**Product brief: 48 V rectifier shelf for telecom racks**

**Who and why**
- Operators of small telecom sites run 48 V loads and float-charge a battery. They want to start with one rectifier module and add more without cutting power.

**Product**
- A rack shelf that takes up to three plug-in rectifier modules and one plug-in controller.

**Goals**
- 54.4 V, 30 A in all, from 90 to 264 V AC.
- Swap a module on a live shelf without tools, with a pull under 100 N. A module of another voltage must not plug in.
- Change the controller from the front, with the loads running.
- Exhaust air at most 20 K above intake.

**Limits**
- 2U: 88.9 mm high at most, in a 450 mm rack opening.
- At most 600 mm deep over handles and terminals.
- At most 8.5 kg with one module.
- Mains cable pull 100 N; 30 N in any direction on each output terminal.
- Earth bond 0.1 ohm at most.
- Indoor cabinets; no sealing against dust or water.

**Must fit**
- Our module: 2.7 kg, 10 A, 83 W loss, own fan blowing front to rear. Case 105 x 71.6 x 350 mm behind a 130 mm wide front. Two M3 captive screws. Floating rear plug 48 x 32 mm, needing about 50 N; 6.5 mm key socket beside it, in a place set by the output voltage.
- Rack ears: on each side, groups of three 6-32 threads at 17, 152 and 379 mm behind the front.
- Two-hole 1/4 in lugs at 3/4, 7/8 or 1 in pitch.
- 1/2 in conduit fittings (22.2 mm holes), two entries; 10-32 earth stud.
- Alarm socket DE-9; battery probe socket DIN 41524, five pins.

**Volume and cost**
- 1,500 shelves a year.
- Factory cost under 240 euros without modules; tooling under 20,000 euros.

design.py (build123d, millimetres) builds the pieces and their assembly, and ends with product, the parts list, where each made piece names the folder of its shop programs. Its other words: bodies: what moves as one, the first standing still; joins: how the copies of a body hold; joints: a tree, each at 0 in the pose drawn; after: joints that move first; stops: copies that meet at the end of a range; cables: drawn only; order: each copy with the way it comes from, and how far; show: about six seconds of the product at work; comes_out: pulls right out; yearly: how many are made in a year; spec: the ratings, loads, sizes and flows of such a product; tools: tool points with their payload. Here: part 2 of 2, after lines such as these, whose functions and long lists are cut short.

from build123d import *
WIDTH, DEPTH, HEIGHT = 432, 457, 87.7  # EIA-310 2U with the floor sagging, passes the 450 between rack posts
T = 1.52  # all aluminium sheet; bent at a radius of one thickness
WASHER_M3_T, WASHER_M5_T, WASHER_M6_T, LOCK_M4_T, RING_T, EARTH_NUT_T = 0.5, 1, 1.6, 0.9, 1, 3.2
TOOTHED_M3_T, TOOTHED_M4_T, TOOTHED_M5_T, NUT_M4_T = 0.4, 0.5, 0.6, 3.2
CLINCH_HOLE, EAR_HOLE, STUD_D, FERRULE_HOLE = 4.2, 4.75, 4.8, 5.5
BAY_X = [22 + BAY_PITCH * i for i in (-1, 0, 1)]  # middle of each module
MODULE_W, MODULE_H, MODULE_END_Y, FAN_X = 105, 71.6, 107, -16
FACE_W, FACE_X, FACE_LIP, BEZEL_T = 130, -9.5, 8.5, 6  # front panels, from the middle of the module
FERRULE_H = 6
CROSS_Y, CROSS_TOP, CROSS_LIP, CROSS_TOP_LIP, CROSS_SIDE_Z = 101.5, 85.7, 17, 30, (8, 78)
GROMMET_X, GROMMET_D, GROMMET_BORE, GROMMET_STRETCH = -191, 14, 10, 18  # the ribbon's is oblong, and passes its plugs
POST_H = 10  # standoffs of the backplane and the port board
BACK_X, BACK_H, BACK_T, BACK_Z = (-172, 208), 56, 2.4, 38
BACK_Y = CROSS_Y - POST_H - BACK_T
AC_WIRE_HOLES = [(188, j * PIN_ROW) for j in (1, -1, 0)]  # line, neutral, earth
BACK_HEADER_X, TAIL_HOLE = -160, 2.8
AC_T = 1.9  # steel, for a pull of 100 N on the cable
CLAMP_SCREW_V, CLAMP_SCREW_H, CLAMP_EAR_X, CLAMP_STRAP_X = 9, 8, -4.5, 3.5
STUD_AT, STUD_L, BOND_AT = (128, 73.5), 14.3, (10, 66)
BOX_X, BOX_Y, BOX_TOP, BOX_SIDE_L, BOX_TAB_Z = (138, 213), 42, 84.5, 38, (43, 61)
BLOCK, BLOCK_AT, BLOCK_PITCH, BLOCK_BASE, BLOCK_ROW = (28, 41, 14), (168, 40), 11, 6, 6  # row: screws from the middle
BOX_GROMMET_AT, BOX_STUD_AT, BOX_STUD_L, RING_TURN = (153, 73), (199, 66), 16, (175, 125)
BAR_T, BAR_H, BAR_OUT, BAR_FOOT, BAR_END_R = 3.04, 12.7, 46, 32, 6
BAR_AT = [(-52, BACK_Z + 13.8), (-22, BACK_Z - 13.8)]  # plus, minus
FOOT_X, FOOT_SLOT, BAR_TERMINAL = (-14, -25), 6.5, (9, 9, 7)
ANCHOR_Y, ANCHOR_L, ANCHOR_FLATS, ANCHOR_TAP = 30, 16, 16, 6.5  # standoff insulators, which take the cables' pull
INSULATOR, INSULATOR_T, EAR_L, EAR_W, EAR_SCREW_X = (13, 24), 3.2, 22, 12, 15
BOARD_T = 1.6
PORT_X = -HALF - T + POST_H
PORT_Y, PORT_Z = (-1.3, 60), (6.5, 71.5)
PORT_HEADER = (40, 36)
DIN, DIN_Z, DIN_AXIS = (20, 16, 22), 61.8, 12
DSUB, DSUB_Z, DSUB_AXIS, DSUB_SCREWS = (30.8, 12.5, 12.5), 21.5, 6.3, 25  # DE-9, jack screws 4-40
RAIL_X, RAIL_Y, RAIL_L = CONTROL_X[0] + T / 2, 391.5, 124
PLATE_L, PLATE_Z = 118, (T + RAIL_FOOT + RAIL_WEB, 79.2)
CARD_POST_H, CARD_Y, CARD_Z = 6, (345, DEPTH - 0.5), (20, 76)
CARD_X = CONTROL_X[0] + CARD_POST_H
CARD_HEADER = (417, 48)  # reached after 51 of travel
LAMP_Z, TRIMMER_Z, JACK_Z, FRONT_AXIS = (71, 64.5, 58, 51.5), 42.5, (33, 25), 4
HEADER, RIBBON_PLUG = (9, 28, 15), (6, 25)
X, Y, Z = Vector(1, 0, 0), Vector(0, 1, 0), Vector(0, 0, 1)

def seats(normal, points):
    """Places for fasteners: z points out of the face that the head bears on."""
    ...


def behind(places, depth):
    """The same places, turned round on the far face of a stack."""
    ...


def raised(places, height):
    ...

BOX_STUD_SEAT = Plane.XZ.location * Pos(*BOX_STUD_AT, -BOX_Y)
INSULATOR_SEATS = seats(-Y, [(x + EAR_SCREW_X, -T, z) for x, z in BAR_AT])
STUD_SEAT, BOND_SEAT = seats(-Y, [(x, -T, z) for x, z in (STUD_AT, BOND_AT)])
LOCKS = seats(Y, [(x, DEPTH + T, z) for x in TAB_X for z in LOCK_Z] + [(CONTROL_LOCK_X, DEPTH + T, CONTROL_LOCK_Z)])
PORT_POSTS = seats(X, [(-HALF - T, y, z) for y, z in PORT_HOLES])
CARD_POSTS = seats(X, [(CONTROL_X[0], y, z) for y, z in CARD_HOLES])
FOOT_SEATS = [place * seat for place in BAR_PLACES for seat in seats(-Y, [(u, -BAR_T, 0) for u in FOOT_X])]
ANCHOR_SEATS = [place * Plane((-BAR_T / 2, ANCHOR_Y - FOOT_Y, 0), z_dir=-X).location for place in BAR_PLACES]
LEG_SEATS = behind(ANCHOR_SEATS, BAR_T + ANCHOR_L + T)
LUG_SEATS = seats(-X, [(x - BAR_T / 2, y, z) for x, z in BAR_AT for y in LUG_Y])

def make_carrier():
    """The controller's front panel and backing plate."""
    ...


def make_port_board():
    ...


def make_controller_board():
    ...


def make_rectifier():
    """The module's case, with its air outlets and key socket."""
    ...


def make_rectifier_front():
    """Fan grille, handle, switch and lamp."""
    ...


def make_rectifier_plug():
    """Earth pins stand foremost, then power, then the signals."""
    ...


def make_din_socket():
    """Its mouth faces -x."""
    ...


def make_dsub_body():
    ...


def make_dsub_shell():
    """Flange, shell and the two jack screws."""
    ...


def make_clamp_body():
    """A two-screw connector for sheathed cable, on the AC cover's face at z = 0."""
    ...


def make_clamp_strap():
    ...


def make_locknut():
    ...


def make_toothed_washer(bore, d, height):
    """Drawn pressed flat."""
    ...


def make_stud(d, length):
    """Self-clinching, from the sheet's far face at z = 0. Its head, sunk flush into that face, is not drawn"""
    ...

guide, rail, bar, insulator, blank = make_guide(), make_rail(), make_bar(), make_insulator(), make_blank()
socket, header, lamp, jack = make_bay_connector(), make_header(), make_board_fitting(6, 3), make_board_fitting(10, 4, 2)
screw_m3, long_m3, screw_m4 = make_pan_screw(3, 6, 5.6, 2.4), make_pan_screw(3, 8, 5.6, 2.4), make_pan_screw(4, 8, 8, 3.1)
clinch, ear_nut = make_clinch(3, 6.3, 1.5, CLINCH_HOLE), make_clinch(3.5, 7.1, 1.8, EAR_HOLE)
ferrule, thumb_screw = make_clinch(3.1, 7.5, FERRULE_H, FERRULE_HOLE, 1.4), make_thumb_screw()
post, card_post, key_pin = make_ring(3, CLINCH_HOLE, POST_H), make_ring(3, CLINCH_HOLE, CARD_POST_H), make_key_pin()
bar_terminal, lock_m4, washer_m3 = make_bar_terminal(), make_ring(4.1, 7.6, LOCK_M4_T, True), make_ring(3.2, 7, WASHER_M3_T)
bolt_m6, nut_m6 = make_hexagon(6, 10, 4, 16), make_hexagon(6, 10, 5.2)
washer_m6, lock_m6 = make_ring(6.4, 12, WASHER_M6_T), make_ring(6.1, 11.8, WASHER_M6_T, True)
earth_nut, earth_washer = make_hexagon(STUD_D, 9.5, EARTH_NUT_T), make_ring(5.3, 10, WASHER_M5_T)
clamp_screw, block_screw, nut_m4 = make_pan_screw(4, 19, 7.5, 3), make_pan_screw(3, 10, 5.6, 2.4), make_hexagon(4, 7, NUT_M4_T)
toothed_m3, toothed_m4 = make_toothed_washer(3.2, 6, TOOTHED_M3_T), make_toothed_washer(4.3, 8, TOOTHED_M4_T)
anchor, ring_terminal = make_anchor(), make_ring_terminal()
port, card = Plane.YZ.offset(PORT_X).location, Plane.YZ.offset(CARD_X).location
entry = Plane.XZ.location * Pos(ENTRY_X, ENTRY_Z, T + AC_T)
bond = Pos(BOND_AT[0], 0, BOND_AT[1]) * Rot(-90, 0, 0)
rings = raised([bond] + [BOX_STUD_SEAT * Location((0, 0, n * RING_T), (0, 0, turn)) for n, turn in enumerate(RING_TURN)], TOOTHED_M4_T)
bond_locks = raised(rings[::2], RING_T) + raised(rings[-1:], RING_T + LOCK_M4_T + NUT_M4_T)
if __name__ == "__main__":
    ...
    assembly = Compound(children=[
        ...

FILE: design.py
        *[s * lock_m4 for s in ANCHOR_SEATS + LEG_SEATS],  # Anchor lock washer
        *[s * screw_m4 for s in raised(FOOT_SEATS, LOCK_M4_T) + [BOND_SEAT]],  # Contact screw
        *[s * lock_m4 for s in FOOT_SEATS + bond_locks],  # Contact lock washer
        *[s * nut_m4 for s in raised(bond_locks, LOCK_M4_T)],  # Contact nut

        *[s * toothed_m4 for s in (bond, BOX_STUD_SEAT)],  # Contact toothed washer
        *[s * ring_terminal for s in rings],  # Earth ring terminal
        BOX_STUD_SEAT * Pos(0, 0, -T) * make_stud(4, BOX_STUD_L),  # Supply earth stud-1
        *[Plane.XZ.location * Pos(x, z, T) * insulator for x, z in BAR_AT],  # Bar insulator
        *[s * clinch for s in behind(INSULATOR_SEATS, T)],  # Insulator nut
        *[s * washer_m3 for s in raised(INSULATOR_SEATS, INSULATOR_T)],  # Insulator washer
        *[s * long_m3 for s in raised(INSULATOR_SEATS, INSULATOR_T + WASHER_M3_T)],  # Insulator screw
        *[s * bolt_m6 for s in LUG_SEATS],  # Terminal bolt
        *[s * washer_m6 for s in behind(LUG_SEATS, BAR_T)],  # Terminal washer
        *[s * lock_m6 for s in behind(LUG_SEATS, BAR_T + WASHER_M6_T)],  # Terminal lock washer
        *[s * nut_m6 for s in behind(LUG_SEATS, BAR_T + 2 * WASHER_M6_T)],  # Terminal nut
        STUD_SEAT * Pos(0, 0, -T) * make_stud(STUD_D, STUD_L),  # Earth stud-1
        STUD_SEAT * make_toothed_washer(5.3, 10, TOOTHED_M5_T),  # Earth toothed washer-1
        STUD_SEAT * Pos(0, 0, TOOTHED_M5_T + EARTH_NUT_T) * earth_washer,  # Earth washer-1
        *[STUD_SEAT * Pos(0, 0, TOOTHED_M5_T + z) * earth_nut for z in (0, WASHER_M5_T + EARTH_NUT_T)],  # Earth nut
        entry * make_clamp_body(),  # Cable clamp-1
        entry * make_clamp_strap(),  # Clamp strap-1
        *[entry * s * clamp_screw for s in seats(X, [(CLAMP_STRAP_X, v * CLAMP_SCREW_V, CLAMP_SCREW_H) for v in (-1, 1)])],  # Clamp screw
        entry * Pos(0, 0, -AC_T - 3) * make_locknut(),  # Clamp locknut-1
        port * make_port_board(),  # Port board-1
        port * Pos(PORT_Y[0], DIN_Z, BOARD_T) * make_din_socket(),  # Probe socket-1
        port * Pos(PORT_Y[0], DSUB_Z, BOARD_T) * make_dsub_body(),  # Alarm socket-1
        port * Pos(PORT_Y[0], DSUB_Z, BOARD_T) * make_dsub_shell(),  # Alarm socket shell-1
        port * Pos(*PORT_HEADER, BOARD_T) * header,  # Ribbon header-2
        *[s * post for s in PORT_POSTS],  # Port standoff
        *[s * screw_m3 for s in raised(PORT_POSTS, POST_H + BOARD_T)],  # Port screw
        Location() * make_carrier(),  # Controller carrier-1
        card * make_controller_board(),  # Controller board-1
        card * Pos(*CARD_HEADER, BOARD_T) * header,  # Ribbon header-3
        card * Pos(CARD_Y[1], LAMP_Z[0], BOARD_T) * lamp,  # Green lamp-1
        *[card * Pos(CARD_Y[1], z, BOARD_T) * lamp for z in LAMP_Z[1:]],  # Red lamp
        *[card * Pos(CARD_Y[1], z, BOARD_T) * jack for z in JACK_Z],  # Test jack
        *[s * card_post for s in CARD_POSTS],  # Controller standoff
        *[s * screw_m3 for s in raised(CARD_POSTS, CARD_POST_H + BOARD_T)],  # Controller screw
        Pos(BAY_X[0], 0, 0) * make_rectifier(),  # Rectifier-1
        Pos(BAY_X[0], 0, 0) * make_rectifier_front(),  # Rectifier front-1

        Location((BAY_X[0], MODULE_END_Y, BACK_Z), (90, 0, 0)) * make_rectifier_plug(),  # Rectifier plug-1
        *[Pos(x, 0, 0) * blank for x in BAY_X[1:]],  # Blank panel
        *[s * ferrule for s in LOCKS],  # Ferrule
        *[s * thumb_screw for s in raised(LOCKS, FERRULE_H)],  # Captive screw
    ])


def some(name, first, last):
    return [f"{name}-{n}" for n in range(first, last + 1)]


def put(copies, way=Z, travel=15):
    return {"put": [copies] if isinstance(copies, str) else copies, "from": list(way), "travel": travel}


def group(name, first, *steps):
    return {"group": name, "steps": [{"put": [first] if isinstance(first, str) else first}, *steps]}


def made(folder, material="aluminium 5052-H32", finish="aluminium"):
    return {"folder": folder, "material": material, "finish": finish}


def bought(name, material, finish, grams, *threads):
    """threads: male, diameter, pitch, and from where to where, as heights on the z axis or as points."""
    def point(p):
        return p if isinstance(p, list) else [0, 0, p]
    listed = [{"male": male, "d": d, "pitch": pitch, "from": point(a), "to": point(b)} for male, d, pitch, a, b in threads]
    return {"bought": name, "material": material, "finish": finish, "grams": grams, **({"threads": listed} if listed else {})}


def each(names, entry):
    return {name: entry for name in names.split(", ")}


STEEL, BLACK, PBT = "zinc steel", "#1c1c1c plastic", "PBT-GF30 V0"
POWDER = "#2a2627 paint"
# The module gives 46 V + 4 x its trim input (1 megohm), or 54.4 V with that open, and has its own overvoltage trip.
# It holds its good line low only while it delivers
MODULE = "hot-swap rectifier module 54.4 V 10 A 550 W, fused, with fan 60 x 25 12 V 3 W 25 CFM, plug float 1"
CLAMP = "two-screw cable clamp for a 1/2 in knockout, with locknut"  # empty: its screws tighten only on a cable
CLAMP_THREADS = [(False, 4, 0.7, *[[x, s * CLAMP_SCREW_V, CLAMP_SCREW_H] for x in (CLAMP_EAR_X, CLAMP_EAR_X - 3)]) for s in (-1, 1)]
CAPTIVE = "captive panel screw M3, knurled, float 0.6, with self-clinching ferrule"  # its float and retainer are not drawn
DSUB_NAME = "D-sub socket DE-9, right angle, with 4-40 jack screws"
UNDONE = 7 * 360  # seven turns free a captive screw
PLUG_Y = BACK_Y - HEADER[2]
PORT_PLUG_X, CARD_PLUG_X = PORT_X + BOARD_T + HEADER[2] - 3, CARD_X + BOARD_T + HEADER[2] - 3
# The ribbon lies in an S between the side wall and bay A's guides, with slack to spare when the controller is right out
RIBBON_FOLD = [(-16, 290, -1), (-16, 200, -1), (2, 200, 1), (2, 260, 1), (20, 260, -1), (20, 170, -1)]
PRESSED = {
    "Tray-1": some("Ear nut", 1, 18) + some("Panel nut", 1, 4) + some("Front nut", 1, 7) + some("Port standoff", 1, 3),
    "Cover-1": some("Cover nut", 1, 11) + some("Panel nut", 5, 11),
    "Cross wall-1": some("Wall nut", 1, 10) + some("Backplane standoff", 1, 8),
    "Bar bracket-1": some("Bracket nut", 1, 4), "AC box-1": some("Bracket nut", 5, 9) + ["Supply earth stud-1"],
    "Rear panel-1": some("Insulator nut", 1, 2) + ["Earth stud-1"],
    "Controller carrier-1": some("Controller standoff", 1, 4) + ["Ferrule-7"],
    "Rectifier front-1": some("Ferrule", 1, 2), "Blank panel-1": some("Ferrule", 3, 4), "Blank panel-2": some("Ferrule", 5, 6),
    **{f"Bay guide-{n}": some("Guide nut", 4 * n - 3, 4 * n) for n in range(1, 7)}}
# These are drawn without their solder tails, and each header as one with its plug
SOLDERED = {
    "Backplane-1": some("Bay connector", 1, 3) + ["Ribbon header-1"] + some("Bar terminal", 1, 4),
    "Port board-1": ["Probe socket-1", "Alarm socket-1", "Alarm socket shell-1", "Ribbon header-2"],
    "Controller board-1": ["Green lamp-1", *some("Red lamp", 1, 3), *some("Test jack", 1, 2), "Ribbon header-3"]}
RECTIFIER = ["Rectifier-1", "Rectifier front-1", "Rectifier plug-1"]
SCREW_JOINTS = {"lower screw": ("rectifier", 1), "upper screw": ("rectifier", 2), "controller screw": ("controller", 7)}


def captive(*numbers):
    return [put([f"Ferrule-{n}", f"Captive screw-{n}"], Y) for n in numbers]


def hooked(name, x):
    """A blank goes in askew, tongue first, and swings shut."""
    return {"put": [name], "turn": {"at": [x + FACE_X + FACE_W / 2, DEPTH, HEIGHT / 2], "axis": [0, 0, -1], "angle": 4}, "path": [[-3, 3, 0], [-3, 20, 0]]}


def wire(colour, *points):
    """4 mm2, rated for 300 V."""
    return {"d": 3.6, "finish": f"{colour} plastic", "through": [["frame", list(at), list(way)] for at, way in points]}


def box_grommet(u, v, way=Y):
    return (BOX_GROMMET_AT[0] + u, BOX_Y, BOX_GROMMET_AT[1] + v), way


def block_screw(pole):
    return (BLOCK_AT[0] - BLOCK_ROW - 3.8, BOX_Y - BLOCK_BASE - 2, BLOCK_AT[1] + pole * BLOCK_PITCH / 2), -X


def wire_hole(n):
    return (AC_WIRE_HOLES[n][0], BACK_Y, BACK_Z + AC_WIRE_HOLES[n][1]), Y


def box_ring(level, turn):
    way = X.rotate(Axis.Y, -turn)
    return Vector(BOX_STUD_AT[0], BOX_Y - TOOTHED_M4_T - level * RING_T - 2.8, BOX_STUD_AT[1]) + way * 13, way


product = {
    "name": "Three-bay 2U rectifier shelf, 48 V",
    "yearly": 1500,
    "pieces": {
        "Tray": made("tray"), "Cover": made("cover", finish=POWDER), "Cross wall": made("cross_wall"),
        "Bay guide": made("bay_guide"), "Rear panel": made("rear_panel"), "AC cover": made("ac_cover", "steel DC01", STEEL),
        "AC box": made("ac_box"), "Bar bracket": made("bar_bracket"),
        "Blank panel": made("blank_panel", finish=POWDER), "Controller carrier": made("controller_carrier", finish=POWDER),
        "Output bar": made("output_bar", "copper half-hard", "tin"),
        "Bar insulator": made("bar_insulator", "PA6-GF30 V0", BLACK), "Controller guide": made("controller_guide", "PA6-GF30 V0", BLACK),
        "Backplane": made("backplane", "FR4", "green plastic"), "Port board": made("port_board", "FR4", "green plastic"),
        "Controller board": made("controller_board", "FR4", "green plastic"),
        "Rectifier": bought(MODULE, "aluminium", "aluminium", 2540), "Rectifier front": bought(MODULE, "aluminium", POWDER, 130),
        "Rectifier plug": bought(MODULE, PBT, BLACK, 30),
        "Bay connector": bought("drawer connector socket, 6 power contacts 250 V 20 A and 3 signal contacts", PBT, BLACK, 35),
        "AC terminal block": bought("double-row barrier terminal block, 2 poles, 11 mm, 6 mm2, 300 V, 30 A", PBT, BLACK, 22),
        "Bar anchor": bought("standoff insulator, hexagon 16 x 16, M4 insert at each end", PBT, "#8a2a20 plastic", 8,
                             (False, 4, 0.7, 0, ANCHOR_TAP), (False, 4, 0.7, ANCHOR_L - ANCHOR_TAP, ANCHOR_L)),
        "Bar terminal": bought("board power terminal M4, 4 pins, 50 A", "brass", "tin", 4, (False, 4, 0.7, -BAR_TERMINAL[2], 0)),
        "Ribbon header": bought("box header 2x8, 2.54 mm pitch, with its ribbon plug", PBT, "grey plastic", 4),
        "Probe socket": bought("DIN 41524 socket, 5 pins, right angle", PBT, "#333333 plastic", 7),
        "Alarm socket": bought(DSUB_NAME, PBT, BLACK, 5), "Alarm socket shell": bought(DSUB_NAME, "steel", "nickel", 5),
        "Green lamp": bought("right-angle LED 3 mm, green", "PC", "green plastic", 0.3),
        "Red lamp": bought("right-angle LED 3 mm, red", "PC", "red plastic", 0.3),
        "Test jack": bought("right-angle test jack 2 mm", "PA6", "white plastic", 0.6),
        "Cable clamp": bought(CLAMP, "zinc", STEEL, 18, (True, 21, 1.814, -8, 0), *CLAMP_THREADS), "Clamp strap": bought(CLAMP, "steel", STEEL, 3),
        "Clamp screw": bought(CLAMP, "steel", STEEL, 2, (True, 4, 0.7, -19, 0)),
        "Clamp locknut": bought("conduit locknut 1/2 in", "steel", STEEL, 4, (False, 21, 1.814, 0, 3)),
        "Grommet": bought("rubber grommet for a 14 mm hole, 14 x 10, 1.5 mm panel", "rubber", "black rubber", 1),
        "Ribbon grommet": bought("oblong rubber grommet for a 32 x 14 slot, bore 28 x 10, 1.5 mm panel", "rubber", "black rubber", 2),
        "Label": bought("self-adhesive rating label 50 x 25", "PET", "#8e8e88 plastic", 0.2),
        "Earth ring terminal": bought("crimp ring terminal M4, bare, 4-6 mm2", "copper, tinned", "tin", 1.5),
        "Earth stud": bought("self-clinching earth stud 10-32 x 9/16 in", "steel", STEEL, 2, (True, STUD_D, 0.794, 2, STUD_L)),
        "Supply earth stud": {"bought": "STUD M4x16"},
        "Earth nut": bought("hexagon nut 10-32", "steel", STEEL, 1.5, (False, STUD_D, 0.794, 0, EARTH_NUT_T)),
        "Ear nut": bought("self-clinching nut 6-32", "steel", STEEL, 0.5, (False, 3.5, 0.794, -0.9, 1.8)),
        "Key pin": bought("guide pin 5 x 24, pointed, with hexagon and M3 tail", "steel", STEEL, 4, (True, 3, 0.5, -4.5, 0)),
        "Ferrule": bought(CAPTIVE, "steel", "nickel", 2), "Captive screw": bought(CAPTIVE, "steel", "nickel", 4, (True, 3, 0.5, -FERRULE_H - 5, -FERRULE_H)),
        "Thread-forming screw": bought("countersunk thread-forming screw 3 x 8 for plastics", "steel", "nickel", 0.4, (True, 3, -1.3, -8, -1.65)),
        **each("Guide screw, Cover screw, Wall screw, Bracket screw, Lap screw",
               bought("countersunk screw ISO 7046 M3 x 5", "steel", STEEL, 0.3, (True, 3, 0.5, -5, -1.65))),
        **each("Guide nut, Cover nut, Wall nut, Bracket nut, Panel nut, Front nut, Insulator nut", {"bought": "CLINCH M3"}),
        **each("Panel screw, Port screw, Controller screw", {"bought": "ISO7045 M3x6", "finish": "nickel"}),
        **each("Backplane screw, Insulator screw, AC cover screw", {"bought": "ISO7045 M3x8", "finish": "nickel"}),
        "Block screw": {"bought": "ISO7045 M3x10", "finish": "nickel"},
        **each("Backplane standoff, Port standoff", {"bought": "STANDOFF M3x10"}), "Controller standoff": {"bought": "STANDOFF M3x6"},
        **each("Contact screw, Anchor screw", {"bought": "ISO7045 M4x8", "finish": "nickel"}), "Contact nut": {"bought": "ISO4032 M4"},
        **each("Contact lock washer, Anchor lock washer", bought("spring lock washer M4, DIN 127 B, 4.1 x 7.6 x 0.9", "spring steel", STEEL, 0.2)),
        "Panel toothed washer": bought("toothed lock washer M3, DIN 6797 A, 3.2 x 6 x 0.4", "spring steel", "nickel", 0.05),
        "Contact toothed washer": bought("toothed lock washer M4, DIN 6797 A, 4.3 x 8 x 0.5", "spring steel", STEEL, 0.1),
        "Earth toothed washer": bought("toothed lock washer M5, DIN 6797 A, 5.3 x 10 x 0.6", "spring steel", STEEL, 0.2),
        "Terminal lock washer": bought("spring lock washer M6, DIN 127 B, 6.1 x 11.8 x 1.6", "spring steel", "nickel", 0.9),
        "Terminal bolt": {"bought": "ISO4017 M6x16", "finish": "nickel"}, "Terminal nut": {"bought": "ISO4032 M6", "finish": "nickel"},
        "Terminal washer": {"bought": "ISO7089 M6", "finish": "nickel"},
        "Insulator washer": {"bought": "ISO7089 M3"}, "Earth washer": {"bought": "ISO7089 M5"},
    },
    "bodies": {
        "frame": ["Tray-1"],
        "rectifier": RECTIFIER + PRESSED["Rectifier front-1"],
        "controller": ["Controller carrier-1", "Controller board-1", *PRESSED["Controller carrier-1"],
                       *SOLDERED["Controller board-1"], *some("Controller screw", 1, 4)],
        **{name: [f"Captive screw-{n}"] for name, (_, n) in SCREW_JOINTS.items()},
    },
    "joins": [[part, sheet, "press"] for sheet, parts in PRESSED.items() for part in parts]
    + [[part, board, "solder"] for board, parts in SOLDERED.items() for part in parts] + [["Label-1", "Cover-1", "glue"]],
    "joints": [
        {"name": "rectifier", "type": "slide", "on": "frame", "moves": "rectifier", "at": [BAY_X[0], DEPTH, HEIGHT / 2], "axis": [0, 1, 0],
         "range": [0, DEPTH - MODULE_END_Y + 15], "comes_out": True, "after": {"lower screw": UNDONE, "upper screw": UNDONE}},
        {"name": "controller", "type": "slide", "on": "frame", "moves": "controller", "at": [RAIL_X, DEPTH, HEIGHT / 2], "axis": [0, 1, 0],
         "range": [0, PLATE_L], "comes_out": True, "after": {"controller screw": UNDONE}},
        *[{"name": name, "type": "screw", "on": body, "moves": name, "at": list(LOCKS[n - 1].position), "axis": [0, 1, 0],
           "pitch": 0.5, "range": [0, UNDONE], "comes_out": True} for name, (body, n) in SCREW_JOINTS.items()],
    ],
    "stops": [{"joint": "rectifier", "at": 0, "between": ["Rectifier front-1", "Tray-1"]},
              {"joint": "controller", "at": 0, "between": ["Controller carrier-1", "Tray-1"]}],
    "cables": [
        {"d": 4.5, "finish": "grey plastic", "through": [  # 16-way flat ribbon on edge, bought with its three plugs; drawn round
            ["controller", [CARD_PLUG_X, CARD_HEADER[0] - 3, CARD_HEADER[1]], [0, -1, 0]],
            ["controller", [CARD_PLUG_X, CARD_Y[0], CARD_HEADER[1]], [0, -1, 0]],
            *[["frame", [GROMMET_X + u, y, CARD_HEADER[1]], [0, way, 0]] for u, y, way in RIBBON_FOLD],
            ["frame", [GROMMET_X, CROSS_Y, BACK_Z], [0, -1, 0]],
            ["frame", [BACK_HEADER_X - 3, PLUG_Y + 3, BACK_Z], [1, 0, 0]]]},
        {"d": 4.5, "finish": "grey plastic", "through": [  # the same ribbon, on to the port board
            ["frame", [BACK_HEADER_X, PLUG_Y, BACK_Z], [0, -1, 0]],
            ["frame", [PORT_PLUG_X + 3, *PORT_HEADER], [-1, 0, 0]]]},
        wire("black", block_screw(1), box_grommet(1.9, -1.9), wire_hole(0)),  # line
        wire("white", block_screw(-1), ((BOX_GROMMET_AT[0] - 8, BOX_Y - 14, BLOCK_AT[1] + BLOCK_PITCH), Z), box_grommet(-1.9, -1.9), wire_hole(1)),  # neutral
        wire("green", box_ring(0, RING_TURN[0]), box_grommet(1.9, 1.9), wire_hole(2)),  # earth, to the bays
        wire("green", box_ring(1, RING_TURN[1]), box_grommet(-1.9, 1.9), ((110, BOX_Y + 12, BOND_AT[1]), -X),  # and to the rear panel
             ((BOND_AT[0] + 13, TOOTHED_M4_T + 2.8, BOND_AT[1]), -X)),
    ],
    "order": [
        {"put": ["Tray-1"]}, put(some("Ear nut", 1, 9), X), put(some("Ear nut", 10, 18), -X), put(some("Panel nut", 1, 4), Y),
        put(some("Front nut", 1, 7), -Y), put(some("Port standoff", 1, 3), -X),
        *[group(f"guide {n}", f"Bay guide-{n}", put(PRESSED[f"Bay guide-{n}"], Z if n < 4 else -Z)) for n in range(1, 7)],
        *[put(f"@guide {n}", Z, 90) for n in (1, 2, 3)], put(some("Guide screw", 1, 12), -Z),
        put("Controller guide-1", Z, 90), put(some("Thread-forming screw", 1, 3), -Z),
        group("backplane", "Backplane-1", put(some("Bay connector", 1, 3), Y), put(SOLDERED["Backplane-1"][3:], -Y)),
        group("cross wall", "Cross wall-1", put(some("Wall nut", 1, 2), X), put(some("Wall nut", 3, 4), -X), put(some("Wall nut", 5, 7)),
              put(some("Wall nut", 8, 10), -Y), put(some("Backplane standoff", 1, 8), Y), put(some("Key pin", 1, 3), Y), put("Ribbon grommet-1", Y),
              put("@backplane", -Y, 40), put(some("Backplane screw", 1, 8), -Y)),
        put("@cross wall", Z, 90), put(some("Wall screw", 1, 2), -X), put(some("Wall screw", 3, 4), X), put(some("Wall screw", 5, 7), -Z),
        group("port board", "Port board-1", put(["Probe socket-1", "Ribbon header-2"], X), put(["Alarm socket-1", "Alarm socket shell-1"], X)),
        {"put": ["@port board"], "path": [[10, 0, 8], [10, 0, 90]]}, put(some("Port screw", 1, 3), X),
        group("bar bracket", "Bar bracket-1", put(some("Bracket nut", 1, 4))), put("@bar bracket", Z, 90), put(some("Bracket screw", 1, 4), -Z),
        *[step for n, out in ((1, -X), (2, X)) for step in (
            group(f"bar {n}", f"Output bar-{n}", put(f"Bar anchor-{n}", out), put(f"Anchor lock washer-{n}", -out), put(f"Anchor screw-{n}", -out)),
            put(f"@bar {n}", -Y, 100), put(f"Anchor lock washer-{n + 2}", out), put(f"Anchor screw-{n + 2}", out))],
        put(some("Contact lock washer", 1, 4), -Y), put(some("Contact screw", 1, 4), -Y),
        group("AC box", "AC box-1", put(some("Bracket nut", 5, 6)), put("Bracket nut-7", -X), put(some("Bracket nut", 8, 9), Y),
              put("Supply earth stud-1", Y, 20), put("Grommet-1", -Y), put("AC terminal block-1", -Y), put(some("Block screw", 1, 2), -Y),
              *[put(copy, -Y, 20) for copy in ("Contact toothed washer-2", "Earth ring terminal-2", "Earth ring terminal-3",
                                               "Contact lock washer-6", "Contact nut-2", "Contact lock washer-7", "Contact nut-3")]),
        {"put": ["@AC box"], "path": [[-5, 0, 0], [-5, 0, 90]]}, put(some("Bracket screw", 5, 6), -Z), put("Bracket screw-7", X),
        group("cover", "Cover-1", put(some("Cover nut", 1, 4), X), put(some("Cover nut", 5, 8), -X), put(some("Panel nut", 5, 11), Y),
              put(some("Cover nut", 9, 11), -Y), *[put(f"@guide {n}", -Z, 50) for n in (4, 5, 6)], put(some("Guide screw", 13, 24)),
              put("Controller guide-2", -Z, 30), put(some("Thread-forming screw", 4, 5)), put("Label-1")),
        put("@cover", Z, 50), put(some("Cover screw", 1, 4), -X), put(some("Cover screw", 5, 8), X), put(some("Cover screw", 9, 11), Y),
        group("rear panel", "Rear panel-1", put(some("Insulator nut", 1, 2) + ["Earth stud-1"], Y, 20), put("Contact screw-5", -Y),
              *[put(copy, Y) for copy in ("Contact toothed washer-1", "Earth ring terminal-1", "Contact lock washer-5", "Contact nut-1")],
              *[put(f"Earth {copy}", -Y) for copy in ("toothed washer-1", "nut-1", "washer-1", "nut-2")]),
        put("@rear panel", -Y, 60), put(some("Lap screw", 1, 2), -Y), put(some("Panel toothed washer", 1, 7), -Y), put(some("Panel screw", 1, 7), -Y),
        put(some("Bar insulator", 1, 2), -Y, 60), put(some("Insulator washer", 1, 2), -Y), put(some("Insulator screw", 1, 2), -Y),
        put(some("Terminal bolt", 1, 4), -X, 20),
        *[put(some(f"Terminal {part}", 1, 4), X) for part in ("washer", "lock washer", "nut")],
        group("AC cover", "AC cover-1", put(["Cable clamp-1", "Clamp strap-1", *some("Clamp screw", 1, 2)], -Y), put("Clamp locknut-1", Y)),
        put("@AC cover", -Y, 50), put(some("Panel toothed washer", 8, 9), -Y), put(some("AC cover screw", 1, 2), -Y),
        group("controller board", "Controller board-1", put(SOLDERED["Controller board-1"], X)),
        group("controller", "Controller carrier-1", put(some("Controller standoff", 1, 4), -X), *captive(7),
              {"put": ["@controller board"], "path": [[0, -3.3, 0], [30, -3.3, 0]]}, put(some("Controller screw", 1, 4), X)),
        put("@controller", Y, PLATE_L + 10),
        group("rectifier", RECTIFIER, *captive(1, 2)),  # it is bought with these screws fitted
        put("@rectifier", Y, DEPTH - MODULE_END_Y + 20),
        group("blank 1", "Blank panel-1", *captive(3, 4)), hooked("@blank 1", BAY_X[1]),
        group("blank 2", "Blank panel-2", *captive(5, 6)), hooked("@blank 2", BAY_X[2]),
    ],
    "show": [
        {"move": {name: UNDONE for name in SCREW_JOINTS}, "seconds": 1},
        {"move": {"rectifier": 260, "controller": 51}, "seconds": 1.6},
        {"move": {"rectifier": 0, "controller": 0}, "seconds": 1.6},
        {"move": {name: 0 for name in SCREW_JOINTS}, "seconds": 1}, {"light": True, "seconds": 1},
    ],
    "spec": {
        "size": [None, None, HEIGHT], "grams": 7400, "volts": 230, "watts": 1880,  # mass with one module, input with three
        "mates": [["Tray-1", "rack 19 2U"], ["Ear nut-1", "6-32"], ["Terminal bolt-1", "M6"], ["Earth stud-1", "10-32"]],  # the body goes into the rack by loose ears, not drawn
        "swap": {"pull": [0, 1, 0], "grip": "Rectifier front-1", "release": "upper screw", "tools": False, "undo": some("Captive screw", 1, 2)},  # both screws release it
        "air": {"in": [0, 1, 0], "watts": 83, "rise": 15},  # the loss of the one module that is fitted; each module brings one fan
        "amps": {"Output bar-1": 30, "Output bar-2": 30},
        "live": {"AC terminal block-1": 264, "Backplane-1": 264},
        "floats": {"Rectifier plug-1": 1},
    },
}
